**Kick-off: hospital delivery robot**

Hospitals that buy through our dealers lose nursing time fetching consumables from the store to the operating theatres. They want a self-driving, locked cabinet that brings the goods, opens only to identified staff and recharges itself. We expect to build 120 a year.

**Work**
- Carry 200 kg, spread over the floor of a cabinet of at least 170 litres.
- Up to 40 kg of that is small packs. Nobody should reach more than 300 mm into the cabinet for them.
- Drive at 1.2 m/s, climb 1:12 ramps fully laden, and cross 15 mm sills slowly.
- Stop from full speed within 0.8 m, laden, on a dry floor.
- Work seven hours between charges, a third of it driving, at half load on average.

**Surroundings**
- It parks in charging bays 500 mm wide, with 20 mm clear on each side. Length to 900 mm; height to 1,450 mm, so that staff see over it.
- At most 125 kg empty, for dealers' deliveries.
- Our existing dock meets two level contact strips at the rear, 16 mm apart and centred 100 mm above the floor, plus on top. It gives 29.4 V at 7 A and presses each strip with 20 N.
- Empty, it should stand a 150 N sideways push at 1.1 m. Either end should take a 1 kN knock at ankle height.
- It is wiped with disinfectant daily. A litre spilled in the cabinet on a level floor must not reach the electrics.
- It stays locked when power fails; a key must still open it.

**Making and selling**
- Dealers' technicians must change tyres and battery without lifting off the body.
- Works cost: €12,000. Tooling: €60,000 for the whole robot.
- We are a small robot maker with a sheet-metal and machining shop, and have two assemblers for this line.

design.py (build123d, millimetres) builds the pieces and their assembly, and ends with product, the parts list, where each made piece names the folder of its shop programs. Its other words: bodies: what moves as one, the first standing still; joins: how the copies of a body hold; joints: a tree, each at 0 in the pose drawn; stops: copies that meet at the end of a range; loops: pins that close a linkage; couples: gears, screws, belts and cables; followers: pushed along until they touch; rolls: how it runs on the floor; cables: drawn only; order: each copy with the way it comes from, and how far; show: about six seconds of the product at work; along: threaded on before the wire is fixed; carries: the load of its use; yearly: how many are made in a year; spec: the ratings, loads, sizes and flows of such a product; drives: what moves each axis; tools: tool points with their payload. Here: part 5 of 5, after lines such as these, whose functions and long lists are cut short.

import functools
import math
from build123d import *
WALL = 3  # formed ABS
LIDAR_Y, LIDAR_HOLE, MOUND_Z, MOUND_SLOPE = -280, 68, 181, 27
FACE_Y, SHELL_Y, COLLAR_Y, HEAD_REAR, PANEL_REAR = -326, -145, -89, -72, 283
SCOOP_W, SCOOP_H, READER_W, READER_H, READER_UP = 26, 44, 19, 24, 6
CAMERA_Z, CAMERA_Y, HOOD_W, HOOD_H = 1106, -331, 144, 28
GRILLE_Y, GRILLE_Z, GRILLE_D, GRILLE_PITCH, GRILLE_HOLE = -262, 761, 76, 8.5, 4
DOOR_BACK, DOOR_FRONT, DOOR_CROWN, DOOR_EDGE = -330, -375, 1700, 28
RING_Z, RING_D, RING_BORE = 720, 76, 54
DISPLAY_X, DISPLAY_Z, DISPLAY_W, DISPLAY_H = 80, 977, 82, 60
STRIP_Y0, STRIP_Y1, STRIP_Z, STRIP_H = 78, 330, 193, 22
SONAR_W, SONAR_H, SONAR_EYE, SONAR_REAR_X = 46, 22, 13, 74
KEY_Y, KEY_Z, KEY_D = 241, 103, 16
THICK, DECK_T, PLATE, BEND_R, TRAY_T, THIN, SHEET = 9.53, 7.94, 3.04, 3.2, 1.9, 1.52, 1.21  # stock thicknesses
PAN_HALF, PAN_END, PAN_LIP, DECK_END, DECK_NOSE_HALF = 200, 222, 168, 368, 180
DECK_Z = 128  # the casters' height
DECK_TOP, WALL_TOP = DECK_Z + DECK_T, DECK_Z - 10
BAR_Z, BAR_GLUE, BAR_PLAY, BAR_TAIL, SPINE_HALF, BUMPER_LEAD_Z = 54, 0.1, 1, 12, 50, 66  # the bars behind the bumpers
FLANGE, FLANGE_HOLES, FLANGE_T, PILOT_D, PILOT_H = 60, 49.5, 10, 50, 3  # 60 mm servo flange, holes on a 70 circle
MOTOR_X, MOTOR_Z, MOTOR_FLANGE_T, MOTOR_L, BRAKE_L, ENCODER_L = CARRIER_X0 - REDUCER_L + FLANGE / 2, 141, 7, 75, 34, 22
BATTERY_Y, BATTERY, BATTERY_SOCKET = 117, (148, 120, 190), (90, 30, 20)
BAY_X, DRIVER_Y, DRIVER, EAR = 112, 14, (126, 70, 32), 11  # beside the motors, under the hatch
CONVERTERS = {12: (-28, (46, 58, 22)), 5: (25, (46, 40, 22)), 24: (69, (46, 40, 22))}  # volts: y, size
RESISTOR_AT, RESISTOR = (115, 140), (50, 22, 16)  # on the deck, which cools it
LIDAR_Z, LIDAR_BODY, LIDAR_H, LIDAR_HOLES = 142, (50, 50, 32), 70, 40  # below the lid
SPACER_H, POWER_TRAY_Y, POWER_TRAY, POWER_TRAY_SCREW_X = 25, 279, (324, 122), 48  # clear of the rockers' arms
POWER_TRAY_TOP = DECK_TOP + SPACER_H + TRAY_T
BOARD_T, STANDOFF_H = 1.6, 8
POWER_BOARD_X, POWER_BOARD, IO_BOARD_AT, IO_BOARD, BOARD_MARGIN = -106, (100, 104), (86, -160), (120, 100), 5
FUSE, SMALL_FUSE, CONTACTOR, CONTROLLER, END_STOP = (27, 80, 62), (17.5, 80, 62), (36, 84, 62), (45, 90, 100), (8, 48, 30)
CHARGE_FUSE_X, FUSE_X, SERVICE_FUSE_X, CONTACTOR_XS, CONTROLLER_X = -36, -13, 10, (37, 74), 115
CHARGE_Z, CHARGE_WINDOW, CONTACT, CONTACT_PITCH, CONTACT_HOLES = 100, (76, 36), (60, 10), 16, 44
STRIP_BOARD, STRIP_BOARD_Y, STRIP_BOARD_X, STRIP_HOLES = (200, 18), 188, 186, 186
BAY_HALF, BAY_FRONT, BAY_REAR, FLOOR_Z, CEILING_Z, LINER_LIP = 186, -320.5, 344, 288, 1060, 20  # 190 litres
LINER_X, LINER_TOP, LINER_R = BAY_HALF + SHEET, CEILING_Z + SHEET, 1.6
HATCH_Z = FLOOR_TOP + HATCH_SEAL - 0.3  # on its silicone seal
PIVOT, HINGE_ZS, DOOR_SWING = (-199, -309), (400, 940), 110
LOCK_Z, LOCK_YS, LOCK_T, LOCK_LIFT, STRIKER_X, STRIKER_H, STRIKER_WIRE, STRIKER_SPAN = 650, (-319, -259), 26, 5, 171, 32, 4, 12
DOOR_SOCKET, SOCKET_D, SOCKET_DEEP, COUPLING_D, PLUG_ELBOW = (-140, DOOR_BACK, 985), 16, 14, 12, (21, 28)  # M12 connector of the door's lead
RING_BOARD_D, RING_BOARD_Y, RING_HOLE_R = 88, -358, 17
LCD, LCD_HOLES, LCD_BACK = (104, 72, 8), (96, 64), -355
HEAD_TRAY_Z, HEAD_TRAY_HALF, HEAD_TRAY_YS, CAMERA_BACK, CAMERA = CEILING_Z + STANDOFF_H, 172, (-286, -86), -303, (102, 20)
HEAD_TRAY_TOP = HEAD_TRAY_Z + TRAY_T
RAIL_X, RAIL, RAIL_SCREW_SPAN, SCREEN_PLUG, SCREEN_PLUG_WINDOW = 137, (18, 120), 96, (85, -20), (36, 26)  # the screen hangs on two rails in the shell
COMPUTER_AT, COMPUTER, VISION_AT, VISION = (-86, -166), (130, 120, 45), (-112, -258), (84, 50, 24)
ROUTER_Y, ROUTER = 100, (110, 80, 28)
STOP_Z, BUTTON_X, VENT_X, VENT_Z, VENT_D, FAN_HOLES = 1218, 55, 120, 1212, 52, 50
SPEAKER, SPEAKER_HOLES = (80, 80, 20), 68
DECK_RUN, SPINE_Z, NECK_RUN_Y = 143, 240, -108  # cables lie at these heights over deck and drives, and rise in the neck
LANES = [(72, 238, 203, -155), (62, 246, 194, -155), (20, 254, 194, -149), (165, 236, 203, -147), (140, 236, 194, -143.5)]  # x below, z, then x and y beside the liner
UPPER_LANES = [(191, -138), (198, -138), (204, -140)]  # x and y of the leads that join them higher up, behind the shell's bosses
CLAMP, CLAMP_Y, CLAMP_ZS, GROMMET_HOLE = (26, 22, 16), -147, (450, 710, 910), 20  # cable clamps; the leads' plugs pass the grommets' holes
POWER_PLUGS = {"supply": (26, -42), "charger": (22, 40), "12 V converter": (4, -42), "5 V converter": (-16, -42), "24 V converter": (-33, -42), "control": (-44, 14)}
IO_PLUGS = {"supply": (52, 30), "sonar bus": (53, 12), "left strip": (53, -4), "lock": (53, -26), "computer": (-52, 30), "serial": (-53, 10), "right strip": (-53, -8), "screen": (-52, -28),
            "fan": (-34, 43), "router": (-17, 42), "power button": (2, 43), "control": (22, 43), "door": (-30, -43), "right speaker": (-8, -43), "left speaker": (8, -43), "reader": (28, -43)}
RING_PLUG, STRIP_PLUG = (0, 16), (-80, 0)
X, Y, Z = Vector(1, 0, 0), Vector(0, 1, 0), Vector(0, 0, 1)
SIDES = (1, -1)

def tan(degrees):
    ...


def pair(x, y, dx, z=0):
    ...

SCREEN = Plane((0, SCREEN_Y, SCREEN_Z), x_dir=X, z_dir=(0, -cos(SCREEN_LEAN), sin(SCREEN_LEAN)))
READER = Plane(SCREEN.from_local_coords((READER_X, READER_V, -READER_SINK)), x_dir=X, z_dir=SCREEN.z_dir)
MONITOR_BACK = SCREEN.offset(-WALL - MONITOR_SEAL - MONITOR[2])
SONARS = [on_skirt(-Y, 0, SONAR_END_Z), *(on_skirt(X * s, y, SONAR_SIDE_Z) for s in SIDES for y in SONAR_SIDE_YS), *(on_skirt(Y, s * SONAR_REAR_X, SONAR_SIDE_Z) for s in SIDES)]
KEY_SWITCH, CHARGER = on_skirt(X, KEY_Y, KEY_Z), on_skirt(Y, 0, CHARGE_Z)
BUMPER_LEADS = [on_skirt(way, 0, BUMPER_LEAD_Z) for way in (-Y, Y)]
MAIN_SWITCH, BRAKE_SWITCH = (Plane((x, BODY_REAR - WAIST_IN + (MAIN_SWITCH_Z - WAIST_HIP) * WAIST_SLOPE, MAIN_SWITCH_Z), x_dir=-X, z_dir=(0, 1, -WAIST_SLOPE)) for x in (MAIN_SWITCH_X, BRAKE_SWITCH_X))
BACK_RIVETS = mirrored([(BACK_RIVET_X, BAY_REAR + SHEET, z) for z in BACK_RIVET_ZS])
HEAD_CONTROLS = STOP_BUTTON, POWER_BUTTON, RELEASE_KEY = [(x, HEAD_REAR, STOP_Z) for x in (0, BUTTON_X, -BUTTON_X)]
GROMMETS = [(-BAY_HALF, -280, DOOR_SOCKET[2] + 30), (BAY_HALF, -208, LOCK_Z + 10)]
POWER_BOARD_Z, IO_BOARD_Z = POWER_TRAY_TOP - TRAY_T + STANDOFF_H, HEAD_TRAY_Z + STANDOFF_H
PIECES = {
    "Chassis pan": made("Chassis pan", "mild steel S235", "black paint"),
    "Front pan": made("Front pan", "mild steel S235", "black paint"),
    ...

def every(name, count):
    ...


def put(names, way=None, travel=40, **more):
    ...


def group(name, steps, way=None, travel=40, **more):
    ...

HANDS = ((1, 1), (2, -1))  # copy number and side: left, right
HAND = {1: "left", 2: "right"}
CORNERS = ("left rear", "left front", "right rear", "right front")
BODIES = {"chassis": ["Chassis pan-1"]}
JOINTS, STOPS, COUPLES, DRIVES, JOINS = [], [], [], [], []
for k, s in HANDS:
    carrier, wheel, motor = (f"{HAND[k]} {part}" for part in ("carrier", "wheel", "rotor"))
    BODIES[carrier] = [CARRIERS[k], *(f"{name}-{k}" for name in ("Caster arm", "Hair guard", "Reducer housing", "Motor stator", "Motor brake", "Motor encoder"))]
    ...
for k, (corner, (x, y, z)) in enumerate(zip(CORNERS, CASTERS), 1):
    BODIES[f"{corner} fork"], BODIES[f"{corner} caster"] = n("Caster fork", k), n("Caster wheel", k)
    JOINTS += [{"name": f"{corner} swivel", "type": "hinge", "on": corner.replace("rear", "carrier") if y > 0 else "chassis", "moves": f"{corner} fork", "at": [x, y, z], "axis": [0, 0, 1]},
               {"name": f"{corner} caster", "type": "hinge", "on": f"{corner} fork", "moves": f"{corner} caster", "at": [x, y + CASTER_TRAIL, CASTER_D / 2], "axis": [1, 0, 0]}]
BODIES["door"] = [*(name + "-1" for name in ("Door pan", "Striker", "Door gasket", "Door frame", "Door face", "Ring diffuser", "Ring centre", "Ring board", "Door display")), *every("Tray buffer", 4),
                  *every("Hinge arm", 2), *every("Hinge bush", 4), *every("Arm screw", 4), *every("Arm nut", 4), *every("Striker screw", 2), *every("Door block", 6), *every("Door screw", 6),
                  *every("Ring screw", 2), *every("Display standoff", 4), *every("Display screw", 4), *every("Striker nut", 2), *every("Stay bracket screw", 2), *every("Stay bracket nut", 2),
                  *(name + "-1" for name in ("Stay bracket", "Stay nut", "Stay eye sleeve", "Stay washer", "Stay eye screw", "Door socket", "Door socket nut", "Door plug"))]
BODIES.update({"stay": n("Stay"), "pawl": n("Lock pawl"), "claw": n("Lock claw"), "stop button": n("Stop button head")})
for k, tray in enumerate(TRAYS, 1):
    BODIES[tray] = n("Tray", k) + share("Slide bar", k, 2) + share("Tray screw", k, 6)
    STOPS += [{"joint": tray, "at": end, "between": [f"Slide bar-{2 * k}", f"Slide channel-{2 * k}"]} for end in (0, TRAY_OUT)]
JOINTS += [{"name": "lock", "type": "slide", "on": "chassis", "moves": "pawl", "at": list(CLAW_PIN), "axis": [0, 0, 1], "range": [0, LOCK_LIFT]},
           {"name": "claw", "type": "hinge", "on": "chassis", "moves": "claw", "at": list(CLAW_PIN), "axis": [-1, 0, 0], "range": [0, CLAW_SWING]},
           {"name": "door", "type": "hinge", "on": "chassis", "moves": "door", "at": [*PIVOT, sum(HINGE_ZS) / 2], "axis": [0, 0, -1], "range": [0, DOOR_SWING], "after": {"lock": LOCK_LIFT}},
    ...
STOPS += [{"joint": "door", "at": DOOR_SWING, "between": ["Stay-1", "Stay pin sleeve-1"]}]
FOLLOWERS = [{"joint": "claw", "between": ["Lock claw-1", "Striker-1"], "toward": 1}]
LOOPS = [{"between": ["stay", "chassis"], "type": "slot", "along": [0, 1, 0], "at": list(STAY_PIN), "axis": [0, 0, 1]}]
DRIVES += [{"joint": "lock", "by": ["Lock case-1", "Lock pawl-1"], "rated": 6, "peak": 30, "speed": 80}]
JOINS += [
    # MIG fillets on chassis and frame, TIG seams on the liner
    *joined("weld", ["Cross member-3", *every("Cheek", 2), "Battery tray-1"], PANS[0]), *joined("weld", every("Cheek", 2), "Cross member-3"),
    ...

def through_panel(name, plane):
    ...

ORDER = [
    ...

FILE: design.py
    *group("door leaf", [
        put("Door pan-1"), put(every("Arm nut", 4) + every("Striker nut", 2) + every("Stay bracket nut", 2), -Y, 20), put(every("Display standoff", 4), Y), put("Door display-1", -Y), put(every("Display screw", 4), -Y),
        *through_panel("Door socket", Plane.XZ.reverse()), put("Striker-1", Y), put(every("Striker screw", 2), Y),
        *group("stay bracket", [put("Stay bracket-1"), put("Stay nut-1", -Z)], Y), put(every("Stay bracket screw", 2), Y),
        *(put(copy, Z, 20) for copy in ("Stay eye sleeve-1", "Stay-1", "Stay washer-1", "Stay eye screw-1")),
        *group("door skin", [
            put("Door frame-1"), put("Door face-1", Y, 60), put("Ring diffuser-1", Y, 60), put("Ring centre-1", -Y), put("Ring board-1", Y), put(every("Ring screw", 2), Y), put(every("Door block", 6), Y)], -Y, 60),
        put(every("Door screw", 6), Y), put(["Door gasket-1", *every("Tray buffer", 4)], Y)],
        -Y, 330, aside={"Lock claw-1": [0, 0, 7]}),
    put(every("Arm screw", 4), Y, 700), *(put(copy, -Z) for copy in ("Stay pin sleeve-1", "Stay washer-2", "Stay pin screw-1")), put("Door plug-1", Y, 20),
    *group("back with standoffs", [put("Liner back-1"), put(every("Rear standoff", 4), -Y)], Y, 60), put(every("Back rivet", BACK_RIVETS), Y),
    put("Rear cover-1", Y, 120), put(every("Rear cover screw", 4), Y),
]

# Supply rails
#   battery  25.9 V, 30 Ah, 60 A; through the 40 A fuse and the main switch to the two branches below; 6 mm2
#   drives   25.9 V, 22 A rated, 55 A peak; through both contactors to the servo driver; 6 mm2
#   service  25.9 V, 6 A; through the 10 A fuse to the power board, whose switch feeds a fuse for each converter; 2.5 mm2, Mega-Fit
#   charge   29.4 V, 7 A from the dock; upper contact, the power board's fuse and diode, a second 10 A fuse at the battery, its own charge port,
#            and back to the lower contact, so past the main switch; 2.5 mm2, Mega-Fit
#   24 V     converter, regulated, 2.5 A: safety controller, and through it contactor coils, brakes, lidar and the servo driver's logic, 1.6 A in all; 0.75 mm2
#   12 V     converter, 8 A: through a fuse each on the IO board the computer, touchscreen, router, fan, lock and lights; 2 x 1.3 mm2, Mini-Fit
#   5 V      converter, 5 A: vision module with its camera, and the sonars along their chain; the IO board has its own regulator for reader and display
# Loads and inputs
#   motors                   servo driver, 11 A rated and 27.5 A peak each; one 3 x 2.5 mm2 cable each. Its chopper feeds the braking resistor
#   brakes                   0.4 A each, from two-pole safe outputs of the safety controller, not from the driver; one 2 x 0.5 mm2 cable each
#   encoders, Hall sensors   servo driver; one screened cable each. The driver takes its orders from the computer over CAN
#   battery's gauge          the same CAN, by way of the driver: charge, current, temperature and alarms. The power board senses the dock
#   safety controller        one cable to the driver: both channels of its safe torque off, both encoders' signals, and CAN, on which the computer reads
#                            every input. A stop cuts the torque, the brakes' coils and both contactors; so do 1.3 m/s, and a silent computer
#   stop button              two channels of the controller; it stops the robot whatever else is set, until the key switch resets it
#   lidar's field outputs    the controller, which chooses the field by the wheels' speed: 1.1 m long at 1.2 m/s. Backward it allows 0.2 m/s
#   bumpers                  an 8k2 input each of the controller. After the stop it lets both wheels creep at 0.1 m/s, only away from the pressed edge
#   brake release switch     only an input of the controller: a turn of its key frees the brakes for 60 s with the contactors open. Stop button,
#                            bumpers and 0.6 m/s close them again. Without power, each brake has a hand lever under the hatch
#   power button             turns the power board's switch on, by way of the IO board; that holds it on, and lets go once the computer has shut down
#   lidar, router, screen    computer, Ethernet; depth camera: vision module, USB; IO board: computer, RS232
#   sonars                   IO board, one RS485 chain
#   lock and its switch, lights, speakers, reader, door display, power button, fan: a plug each on the IO board; plugs of one shape have the same pins
#   the lock's switch also bars driving while the door is open
# Cables end in keyed plugs or ring lugs, and are tied to joists and deck every 100 mm; these are not drawn
RED, BLACK, GREY, ORANGE, BLUE = (colour + " rubber" for colour in ("red", "black", "grey", "orange", "blue"))


def run(d, corners, body="chassis"):
    """Points and directions along straight runs, bent at each corner to over three diameters."""
    corners = [Vector(*c) for c in corners]
    ways = [(b - a).normalized() for a, b in zip(corners, corners[1:])]
    points = [(corners[0], ways[0])]
    for corner, before, after in zip(corners[1:], ways, ways[1:]):
        back = 3.3 * d * tan(before.get_angle(after) / 2)
        points += [(corner - before * back, before), (corner + after * back, after)]
    points.append((corners[-1], ways[-1]))
    return [[body, [round(v, 1) for v in p], [round(v, 3) for v in way]] for p, way in points]


def cable(d, finish, *corners, body="chassis", then=()):
    return {"d": d, "finish": finish, "through": run(d, corners, body) + list(then)}


def at(point, z):
    return (point[0], point[1], z)


def hop(a, z, *rest):
    """Up from a terminal, across at one height, and down to another."""
    return [a, at(a, z), *(at(p, z) for p in rest), rest[-1]]


def trunk(side, lane, top):
    """From under the cargo floor, out to the side, and up between liner and shell."""
    x, z, trunk_x, y = LANES[lane]
    return [(side * x, y, z), (side * trunk_x, y, z), (side * trunk_x, y, top)]


def neck(side, lane, z, top):
    """From a height over the deck, up through the neck and on to the head."""
    foot = (side * LANES[lane][0], NECK_RUN_Y)
    return [at(foot, z), at(foot, LANES[lane][1]), *trunk(side, lane, top)]


def rise(point, z):
    return [point, at(point, z)]


def power_plug(name, dx=0, dy=0):
    return (POWER_BOARD_X + POWER_PLUGS[name][0] + dx, POWER_TRAY_Y + POWER_PLUGS[name][1] + dy, POWER_BOARD_Z + BOARD_T)


def io_plug(name):
    return (IO_BOARD_AT[0] + IO_PLUGS[name][0], IO_BOARD_AT[1] + IO_PLUGS[name][1], IO_BOARD_Z + BOARD_T)


def to_io(corners, name):
    return [*corners, at(io_plug(name), corners[-1][2]), io_plug(name)]


def terminal(x, dy, size=CONTACTOR):
    return (x, POWER_TRAY_Y + dy, POWER_TRAY_TOP + 0.65 * size[2])


def controller(dx, dy):
    return terminal(CONTROLLER_X + dx, dy, CONTROLLER)


def socket(x, dy=0, z=SPINE_Z):
    """On the battery's socket, from its rear face."""
    return (x, BATTERY_Y + BATTERY[1] / 2 - 4 + dy, z)


def converter(volts, dx, dy):
    y, size = CONVERTERS[volts]
    return (dx - BAY_X, y + dy, DECK_TOP + size[2])


def driver(dx, dy):
    return (BAY_X + dx, DRIVER_Y + dy, DECK_TOP + DRIVER[2])


def sonar(k, along):
    return tuple(SONARS[k].from_local_coords((along, SONAR_H / 2 + 1, -WALL - 6.5)))


def computer(side, dy, dz=15):
    return (COMPUTER_AT[0] + side * COMPUTER[0] / 2, COMPUTER_AT[1] + dy, HEAD_TRAY_TOP + dz)


def lead(point, way, length):
    """The last straight into a socket that faces `way`."""
    return [tuple(Vector(*point) + way * length), tuple(point)]


def motor_cable(k, s, d, finish, start, z, way, plug):
    """Up from the driver, and in a free bow round the neck to a rocking motor."""
    ends = [(s * MOTOR_X, y, MOTOR_Z + dz) for y, dz in plug]
    return cable(d, finish, *rise(start, z), *(at(p, z) for p in way), then=run(d, ends, f"{HAND[k]} carrier"))


def past_battery(x, dy, z):
    """From over the controller's rear terminals, ahead over the contactors and down under the rear joist."""
    return [(x, POWER_TRAY_Y + dy, z), (x, 236, 256), (x, 218, 238)]


def brake_cable(k, s, start, z, way):
    """From the controller, over the battery, and in a free bow to the back of a rocking motor's brake."""
    ends = [(s * MOTOR_X + 15, y, MOTOR_Z + MOTOR_L + dz) for y, dz in ((72, 46), (50, 22), (FLANGE / 2 - 1, 22))]
    return cable(3, BLACK, *rise(start, z), *way, then=run(3, ends, f"{HAND[k]} carrier"))


def from_lock(dz, lane, top):
    """Back from the lock, through the wall's grommet, back past the shell's bosses, and up outside the liner."""
    _, y, z = GROMMETS[1]
    way = [(STRIKER_X - 4, LOCK_YS[1]), (STRIKER_X - 4, y), (LINER_X + 13, y), (LINER_X + 11, CLAMP_Y - 16), UPPER_LANES[lane]]
    return [*(at(p, z + dz) for p in way), at(UPPER_LANES[lane], top)]


POWER_PLUG, SIGNAL_PLUG = [(-46, MOTOR_L - 14), (-42, MOTOR_L - 14)], [(-56, MOTOR_L + 14), (-35, MOTOR_L + 14), (-35, MOTOR_L + BRAKE_L + 3)]
HEAD_RUN, RELEASE_RUN = HEAD_TRAY_TOP + 36, STOP_Z - 22
CHARGE_PLUS, CHARGE_MINUS = (tuple(CHARGER.from_local_coords((j * CONTACT_HOLES / 2, j * CONTACT_PITCH / 2, -WALL - 5))) for j in SIDES)  # a nut of the upper and of the lower strip
SWITCH_STUDS = [tuple(MAIN_SWITCH.from_local_coords(p)) for p in ((-10, 0, -37), (-10, 0, -24))]
SOCKET_SIDE, LIDAR_SOCKETS = BATTERY_SOCKET[0] / 2, pair(0, LIDAR_Y + LIDAR_BODY[1] / 2, 24, LIDAR_Z + 10)
RING_SOCKET, LCD_Y = (RING_PLUG[0], RING_BOARD_Y + BOARD_T, RING_Z + RING_PLUG[1]), LCD_BACK - 1.5
SCREEN_SOCKETS = [MONITOR_BACK.from_local_coords(p) for p in pair(0, SCREEN_PLUG[1], 2 * SCREEN_PLUG[0])]
DOOR_PLUG = (DOOR_SOCKET[0], DOOR_BACK + PLUG_ELBOW[0], DOOR_SOCKET[2] - PLUG_ELBOW[1])
ROUTER_SOCKETS = [(s * 25, ROUTER_Y - ROUTER[1] / 2, LINER_TOP + 20) for s in SIDES]
CABLES = [
    # battery and drives
    cable(5, RED, socket(FUSE_X), *rise(terminal(FUSE_X, -28), SPINE_Z)[::-1]),
    cable(5, RED, *rise(terminal(FUSE_X, 32), SWITCH_STUDS[0][2]), *lead(SWITCH_STUDS[0], X, 26)),
    cable(5, RED, *rise(terminal(CONTACTOR_XS[0] - 6, 28), SWITCH_STUDS[1][2]), *lead(SWITCH_STUDS[1], X, 60)),
    cable(5, RED, *hop(terminal(CONTACTOR_XS[0], -28), 222, terminal(CONTACTOR_XS[1], -28))),
    cable(5, RED, *hop(terminal(CONTACTOR_XS[1] + 8, 32), SPINE_Z - 1, driver(-30, 26))),
    cable(5, BLACK, socket(SOCKET_SIDE, -23, 245), socket(89, -23, 245), *rise(driver(-23, 41), 245)[::-1]),
    cable(4, GREY, socket(SOCKET_SIDE, -10, 245), socket(95, -10, 245), *rise(driver(-17, 54), 245)[::-1]),
    motor_cable(1, 1, 8, ORANGE, driver(-18, -46), 202, [(94, -88), (66, -88)], POWER_PLUG),
    motor_cable(2, -1, 8, ORANGE, driver(-29, -40), 212, [(83, -94), (0, -94)], POWER_PLUG),
    motor_cable(1, 1, 5, GREY, driver(-11, -10), 230, [(101, -45)], SIGNAL_PLUG),
    motor_cable(2, -1, 5, GREY, driver(-19, -18), 222, [(93, -84), (10, -84)], SIGNAL_PLUG),
    # service supply and charging
    cable(5, RED, *hop(terminal(CONTACTOR_XS[0] + 8, 36), 222, terminal(SERVICE_FUSE_X, 36))),
    cable(3.5, RED, *hop(terminal(SERVICE_FUSE_X, -37), 218, power_plug("supply", 3))),
    cable(3.5, BLACK, socket(-42), socket(-42, 50), *rise(power_plug("supply", -3), SPINE_Z)[::-1]),
    cable(3.5, RED, *rise(CHARGE_PLUS, 148), (CHARGE_PLUS[0], 346, 148), (CHARGE_PLUS[0], 346, 196), (-112, 346, 196), (-112, 316, 196), *rise(power_plug("charger", -3, -3), 196)[::-1]),
    cable(3.5, BLACK, CHARGE_MINUS, *rise((6, *CHARGE_MINUS[1:]), 148), (6, 346, 148), (6, 346, 202), (-87, 346, 202), *rise(power_plug("charger", -3, 3), 202)[::-1]),
    cable(3.5, RED, *hop(power_plug("charger", 3, -3), 218, terminal(CHARGE_FUSE_X, 34))),
    cable(3.5, RED, socket(CHARGE_FUSE_X), *rise(terminal(CHARGE_FUSE_X, -28), SPINE_Z)[::-1]),
    cable(3.5, BLACK, *rise(power_plug("charger", 3, 3), 228), (-66, 250, 233), socket(-66, -15, 233), socket(-SOCKET_SIDE, -15, 233)),
    cable(5, BLACK, *hop(power_plug("12 V converter"), SPINE_Z, converter(12, 10, 18))),
    cable(5, BLACK, *hop(power_plug("5 V converter"), 232, (-95, 222), converter(5, 17, 10))),
    cable(3.5, BLACK, *hop(power_plug("24 V converter"), SPINE_Z + 3, (-133, 150), converter(24, -16, 9))),
    cable(3.5, BLACK, *rise(converter(24, 8, 9), 234), (100, 78, 234), (100, 180, 244), *rise(controller(-15, -39), 244)[::-1]),
    cable(3, BLACK, *hop(controller(-10.5, -28), 241, driver(-7.5, 20))),
    cable(3.5, RED, *hop((*RESISTOR_AT, DECK_TOP + RESISTOR[2]), 190, driver(8, 54))),
    # stop circuit, brakes and their release
    cable(3, GREY, *hop(controller(-19, -28), 246, terminal(CONTACTOR_XS[1] - 8, -38))),
    cable(3, GREY, *hop(controller(-19, -34), 250, terminal(CONTACTOR_XS[0] + 8, -38))),
    cable(4, GREY, *rise(controller(-15, 28), 256), *past_battery(70, 28, 256), (70, 100, 238), (82, 88, 231), *rise(driver(-30, 56), 205)[::-1]),
    brake_cable(1, 1, controller(-10, 34), 262, [*past_battery(62, 34, 262), (62, 104, 238)]),
    brake_cable(2, -1, controller(-5, 40), 267, [*past_battery(54, 40, 267), (54, 128, 238), (-10, 104, 238)]),

    cable(3, GREY, *rise(controller(18, -39), 246), (133, 150, 246), (98, -40, 240), (88, -104, 240), (88, -104, DECK_RUN), (70, -200, DECK_RUN), (70, -DECK_END - 8, DECK_RUN),
          (70, -DECK_END - 8, BUMPER_LEAD_Z), (0, -DECK_END - 8, BUMPER_LEAD_Z), tuple(BUMPER_LEADS[0].origin)),
    cable(3, GREY, *rise(controller(18, 39), 241), (133, 346, 241), (133, 346, 150), (112, DECK_END + 6, 140), (112, DECK_END + 6, BUMPER_LEAD_Z), (0, DECK_END + 8, BUMPER_LEAD_Z), tuple(BUMPER_LEADS[1].origin)),
    cable(3, GREY, *rise(controller(-4, -28), 250), (181, KEY_Y, 250), (181, KEY_Y, KEY_Z), tuple(KEY_SWITCH.offset(-24).origin)),
    cable(4.5, GREY, *rise(controller(-4, -39), 245), (LANES[4][0], 222, 243), *trunk(1, 4, 1170), (100, -145, 1170), *lead((0, HEAD_REAR - 47, STOP_Z), -Y, 30)),
    cable(3, GREY, *lead(BRAKE_SWITCH.offset(-44).origin, -BRAKE_SWITCH.z_dir, 16)[::-1], (-40, 308, 274), *rise(controller(4, 32), 274)[::-1]),
    # the lidar's supply and field outputs; like its Ethernet lead, this lies in a bow on the deck, so that the lidar can be lowered and unplugged
    cable(3.5, BLACK, *rise(controller(11, -25), 257), (146, 236, 257), (146, 218, 244), (146, 186, 244), (146, 170, 256), (81, 0, 256), (81, -52, 245), (81, -104, 245),
          (81, -104, 156), (70, -128, 156), (70, -182, 156), (-20, -182, 159), (-20, -212, 159), *lead(LIDAR_SOCKETS[0], Y, 30)),
    # base to head
    cable(7, BLACK, *to_io([*rise(converter(12, 14, -16), 184), (-80, -96, 184), *neck(1, 0, 184, HEAD_RUN + 14)], "supply")),
    cable(5, BLACK, *rise(converter(5, 20, -10), 196), (-90, -60, 196), *neck(-1, 0, 196, HEAD_RUN + 14), (-180, VISION_AT[1] + 50, HEAD_RUN + 14),
          *lead((VISION_AT[0] - VISION[0] / 2, VISION_AT[1], HEAD_TRAY_TOP + 12), -X, 26)),
    cable(5, GREY, *rise(driver(-30, -55), 192), (72, -92, 192), *neck(-1, 1, 192, computer(-1, 0)[2]), computer(-1, LANES[1][3] - COMPUTER_AT[1])),
    cable(5, BLUE, *lead(LIDAR_SOCKETS[1], Y, 26)[::-1], (-76, -222, LIDAR_Z + 10), (-76, -180, LIDAR_Z + 10), (-LANES[2][0], -172, LIDAR_Z + 10), *neck(-1, 2, LIDAR_Z + 10, computer(-1, 0, 27)[2]), computer(-1, LANES[2][3] - COMPUTER_AT[1], 27)),
    cable(4, GREY, *to_io([*rise(power_plug("control"), LANES[4][1]), (-LANES[4][0], 230, LANES[4][1]), *trunk(-1, 4, HEAD_RUN + 36)], "control")),
    *(cable(4, GREY, *to_io([*lead((s * (STRIP_BOARD_X - BOARD_T), STRIP_BOARD_Y + STRIP_PLUG[0], STRIP_Z), -X * s, STRIP_BOARD_X - BOARD_T - LANES[3][0])[::-1],
                             (s * LANES[3][0], STRIP_BOARD_Y + STRIP_PLUG[0], SPINE_Z), *trunk(s, 3, HEAD_RUN + 24)], f"{HAND[k]} strip")) for k, s in HANDS),
    # sonar chain, round the base
    cable(3, GREY, *to_io([*rise(sonar(1, 14), DECK_RUN + 5), (100, -160, DECK_RUN + 5), *neck(1, 1, DECK_RUN + 5, HEAD_RUN)], "sonar bus")),
    cable(3, GREY, *hop(sonar(1, -14), DECK_RUN, (190, -270), (130, -335), (40, -355), sonar(0, 14))),
    cable(3, GREY, *hop(sonar(3, 14), DECK_RUN, (-190, -270), (-130, -335), (-40, -355), sonar(0, -14))),
    cable(3, BLACK, *hop(converter(5, -20, -10), 176, (-140, -20), (-140, -66, DECK_RUN + 4)), (-140, -165, DECK_RUN + 4), *rise(sonar(3, 0), DECK_RUN + 4)[::-1]),
    cable(3, GREY, *hop(sonar(3, -14), DECK_RUN, sonar(4, 14))),
    cable(3, GREY, *hop(sonar(4, -14), DECK_Z + 4, (-206, 290), (-186, 338), (-145, 371), sonar(6, 14))),
    cable(3, GREY, *hop(sonar(6, -14), DECK_Z + 4, (0, DECK_END + 4), sonar(5, 14))),
    cable(3, GREY, *hop(sonar(2, 14), DECK_Z + 4, (206, 290), (186, 338), (145, 371), sonar(5, -14))),
    # head
    cable(4, BLACK, *to_io([*lead(computer(1, 29), X, 24)[::-1], at(lead(computer(1, 29), X, 24)[0], HEAD_RUN + 12)], "computer")),
    cable(4, GREY, *to_io([*lead(computer(1, 11), X, 24)[::-1], at(lead(computer(1, 11), X, 24)[0], HEAD_RUN + 12)], "serial")),
    # the screen's leads are long enough for the front shell to be drawn off by a hand's width, and unplugged
    cable(4, BLACK, *to_io([*lead(SCREEN_SOCKETS[0], -SCREEN.z_dir, 30)[::-1], (140, -215, 1150), (140, -180, 1215), (90, -172, 1215), (70, -188, 1150)], "screen")),
    cable(4, BLUE, *lead(SCREEN_SOCKETS[1], -SCREEN.z_dir, 30)[::-1], (-140, -215, 1150), (-140, -180, 1190), (-70, -190, 1180), (5, -206, 1150), *lead(computer(1, -40), X, 26)),
    cable(4, BLUE, *lead(computer(1, -52), X, 18)[::-1], (-3, VISION_AT[1] + 29, HEAD_TRAY_TOP + 42), (-40, VISION_AT[1] + 18, HEAD_TRAY_TOP + 40), *lead((VISION_AT[0] + VISION[0] / 2, VISION_AT[1] + 12, HEAD_TRAY_TOP + 14), X, 14)),
    cable(3.5, BLACK, *lead((-CAMERA[0] / 2, CAMERA_BACK - 4, CAMERA_Z), -X, 14)[::-1], (-80, VISION_AT[1] - 12, HEAD_RUN + 4), (VISION_AT[0], VISION_AT[1], HEAD_RUN + 4), (*VISION_AT, HEAD_TRAY_TOP + VISION[2])),
    cable(4, BLUE, *lead((-25, COMPUTER_AT[1] + COMPUTER[1] / 2, HEAD_TRAY_TOP + 22), Y, 110)[::-1], *lead(ROUTER_SOCKETS[1], -Y, 20)),
    cable(3.5, BLACK, *to_io([*lead(ROUTER_SOCKETS[0], -Y, 20)[::-1], (25, -10, HEAD_RUN)], "router")),
    cable(3, BLACK, *to_io([*lead((30 - VENT_X, HEAD_REAR - WALL - 8, VENT_Z - 18), X, 20)[::-1], (-40, HEAD_REAR - 45, VENT_Z - 40)], "fan")),
    cable(3, GREY, *to_io(lead((BUTTON_X, HEAD_REAR - 32, STOP_Z), -Y, 18)[::-1], "power button")),
    cable(3, GREY, *to_io(lead(READER.from_local_coords((0, READER_UP, -WALL - 16)), -SCREEN.z_dir, 24)[::-1], "reader")),
    *(cable(3, BLACK, *to_io([(s * x, GRILLE_Y + SPEAKER[0] / 2, GRILLE_Z), *rise((s * x, y, GRILLE_Z), HEAD_RUN + 20)], f"{HAND[k]} speaker")) for k, s in HANDS for x, y in UPPER_LANES[1:2]),
    # lock and door
    cable(3.5, GREY, *to_io(from_lock(-2, 2, HEAD_RUN), "lock")),
    # the lock's release wire, for a flat battery: only the key cylinder in the collar pulls it
    cable(3, ORANGE, *from_lock(2.2, 0, RELEASE_RUN), (0, -164, RELEASE_RUN), *lead(Vector(RELEASE_KEY) - Y * 40, -Y, 50)),
    # the door's lead, in a braided sleeve, hangs in a loop: 230 lie between grommet and plug, and the open door needs 180
    cable(4, GREY, io_plug("door"), at(io_plug("door"), HEAD_RUN + 30), (-100, -240, HEAD_RUN + 30), (-LINER_X - 15, GROMMETS[0][1], HEAD_RUN), (-LINER_X - 15, *GROMMETS[0][1:]),
          (-148, *GROMMETS[0][1:]), (-148, GROMMETS[0][1], 895), (DOOR_PLUG[0], DOOR_PLUG[1], 895), at(DOOR_PLUG, 912), then=run(4, lead(DOOR_PLUG, -Z, 6), "door")),
    cable(3.5, GREY, Vector(DOOR_SOCKET) - Y * SOCKET_DEEP, (DOOR_SOCKET[0], LCD_Y, DOOR_SOCKET[2]), (DISPLAY_X - LCD[0] / 2, LCD_Y, DOOR_SOCKET[2]), body="door"),
    cable(4, GREY, *lead((DISPLAY_X, LCD_Y, DISPLAY_Z - LCD[1] / 2), -Z, 30)[::-1], *lead(RING_SOCKET, Y, 19), body="door"),
]


product = {
    "name": "Hospital delivery robot",
    "yearly": 120,
    "pieces": PIECES,
    "bodies": BODIES,
    "joins": JOINS,
    "joints": JOINTS,
    "stops": STOPS,
    "loops": LOOPS,
    "couples": COUPLES,
    "followers": FOLLOWERS,
    "drives": DRIVES,
    "rolls": {"along": [0, -1, 0], "wheels": [[f"{HAND[k]} wheel", f"Tyre-{k}"] for k, _ in HANDS] + [[f"{corner} caster", f"Caster wheel-{k}"] for k, corner in enumerate(CORNERS, 1)]},
    "tools": [{"on": "Floor hatch-1", "at": [0, (BAY_FRONT + BAY_REAR) / 2, HATCH_Z + PLATE], "payload_kg": 200}],
    "carries": [{"on": ["Floor hatch-1", "Liner floor-1"], "newtons": 1960}, {"on": ["Tray-1"], "newtons": 200}, {"on": ["Tray-2"], "newtons": 200}],
    "cables": CABLES,
    "order": ORDER,
    "show": [
        {"move": {"roll": 600}, "seconds": 1.8},
        {"light": True, "seconds": 0.3},
        {"move": {"lock": LOCK_LIFT}, "seconds": 0.3},
        {"move": {"door": DOOR_SWING}, "seconds": 1.1},
        {"move": {"upper tray": 350, "lower tray": 220}, "seconds": 0.9},
        {"move": {"upper tray": 0, "lower tray": 0}, "seconds": 0.7},
        {"move": {"door": 0}, "seconds": 0.9},
        {"move": {"lock": 0}, "seconds": 0.2},
    ],
    "spec": {"grams": 123000, "size": [460, 800, 1293], "volts": 24, "watts": 560, "run_hours": 7},
}
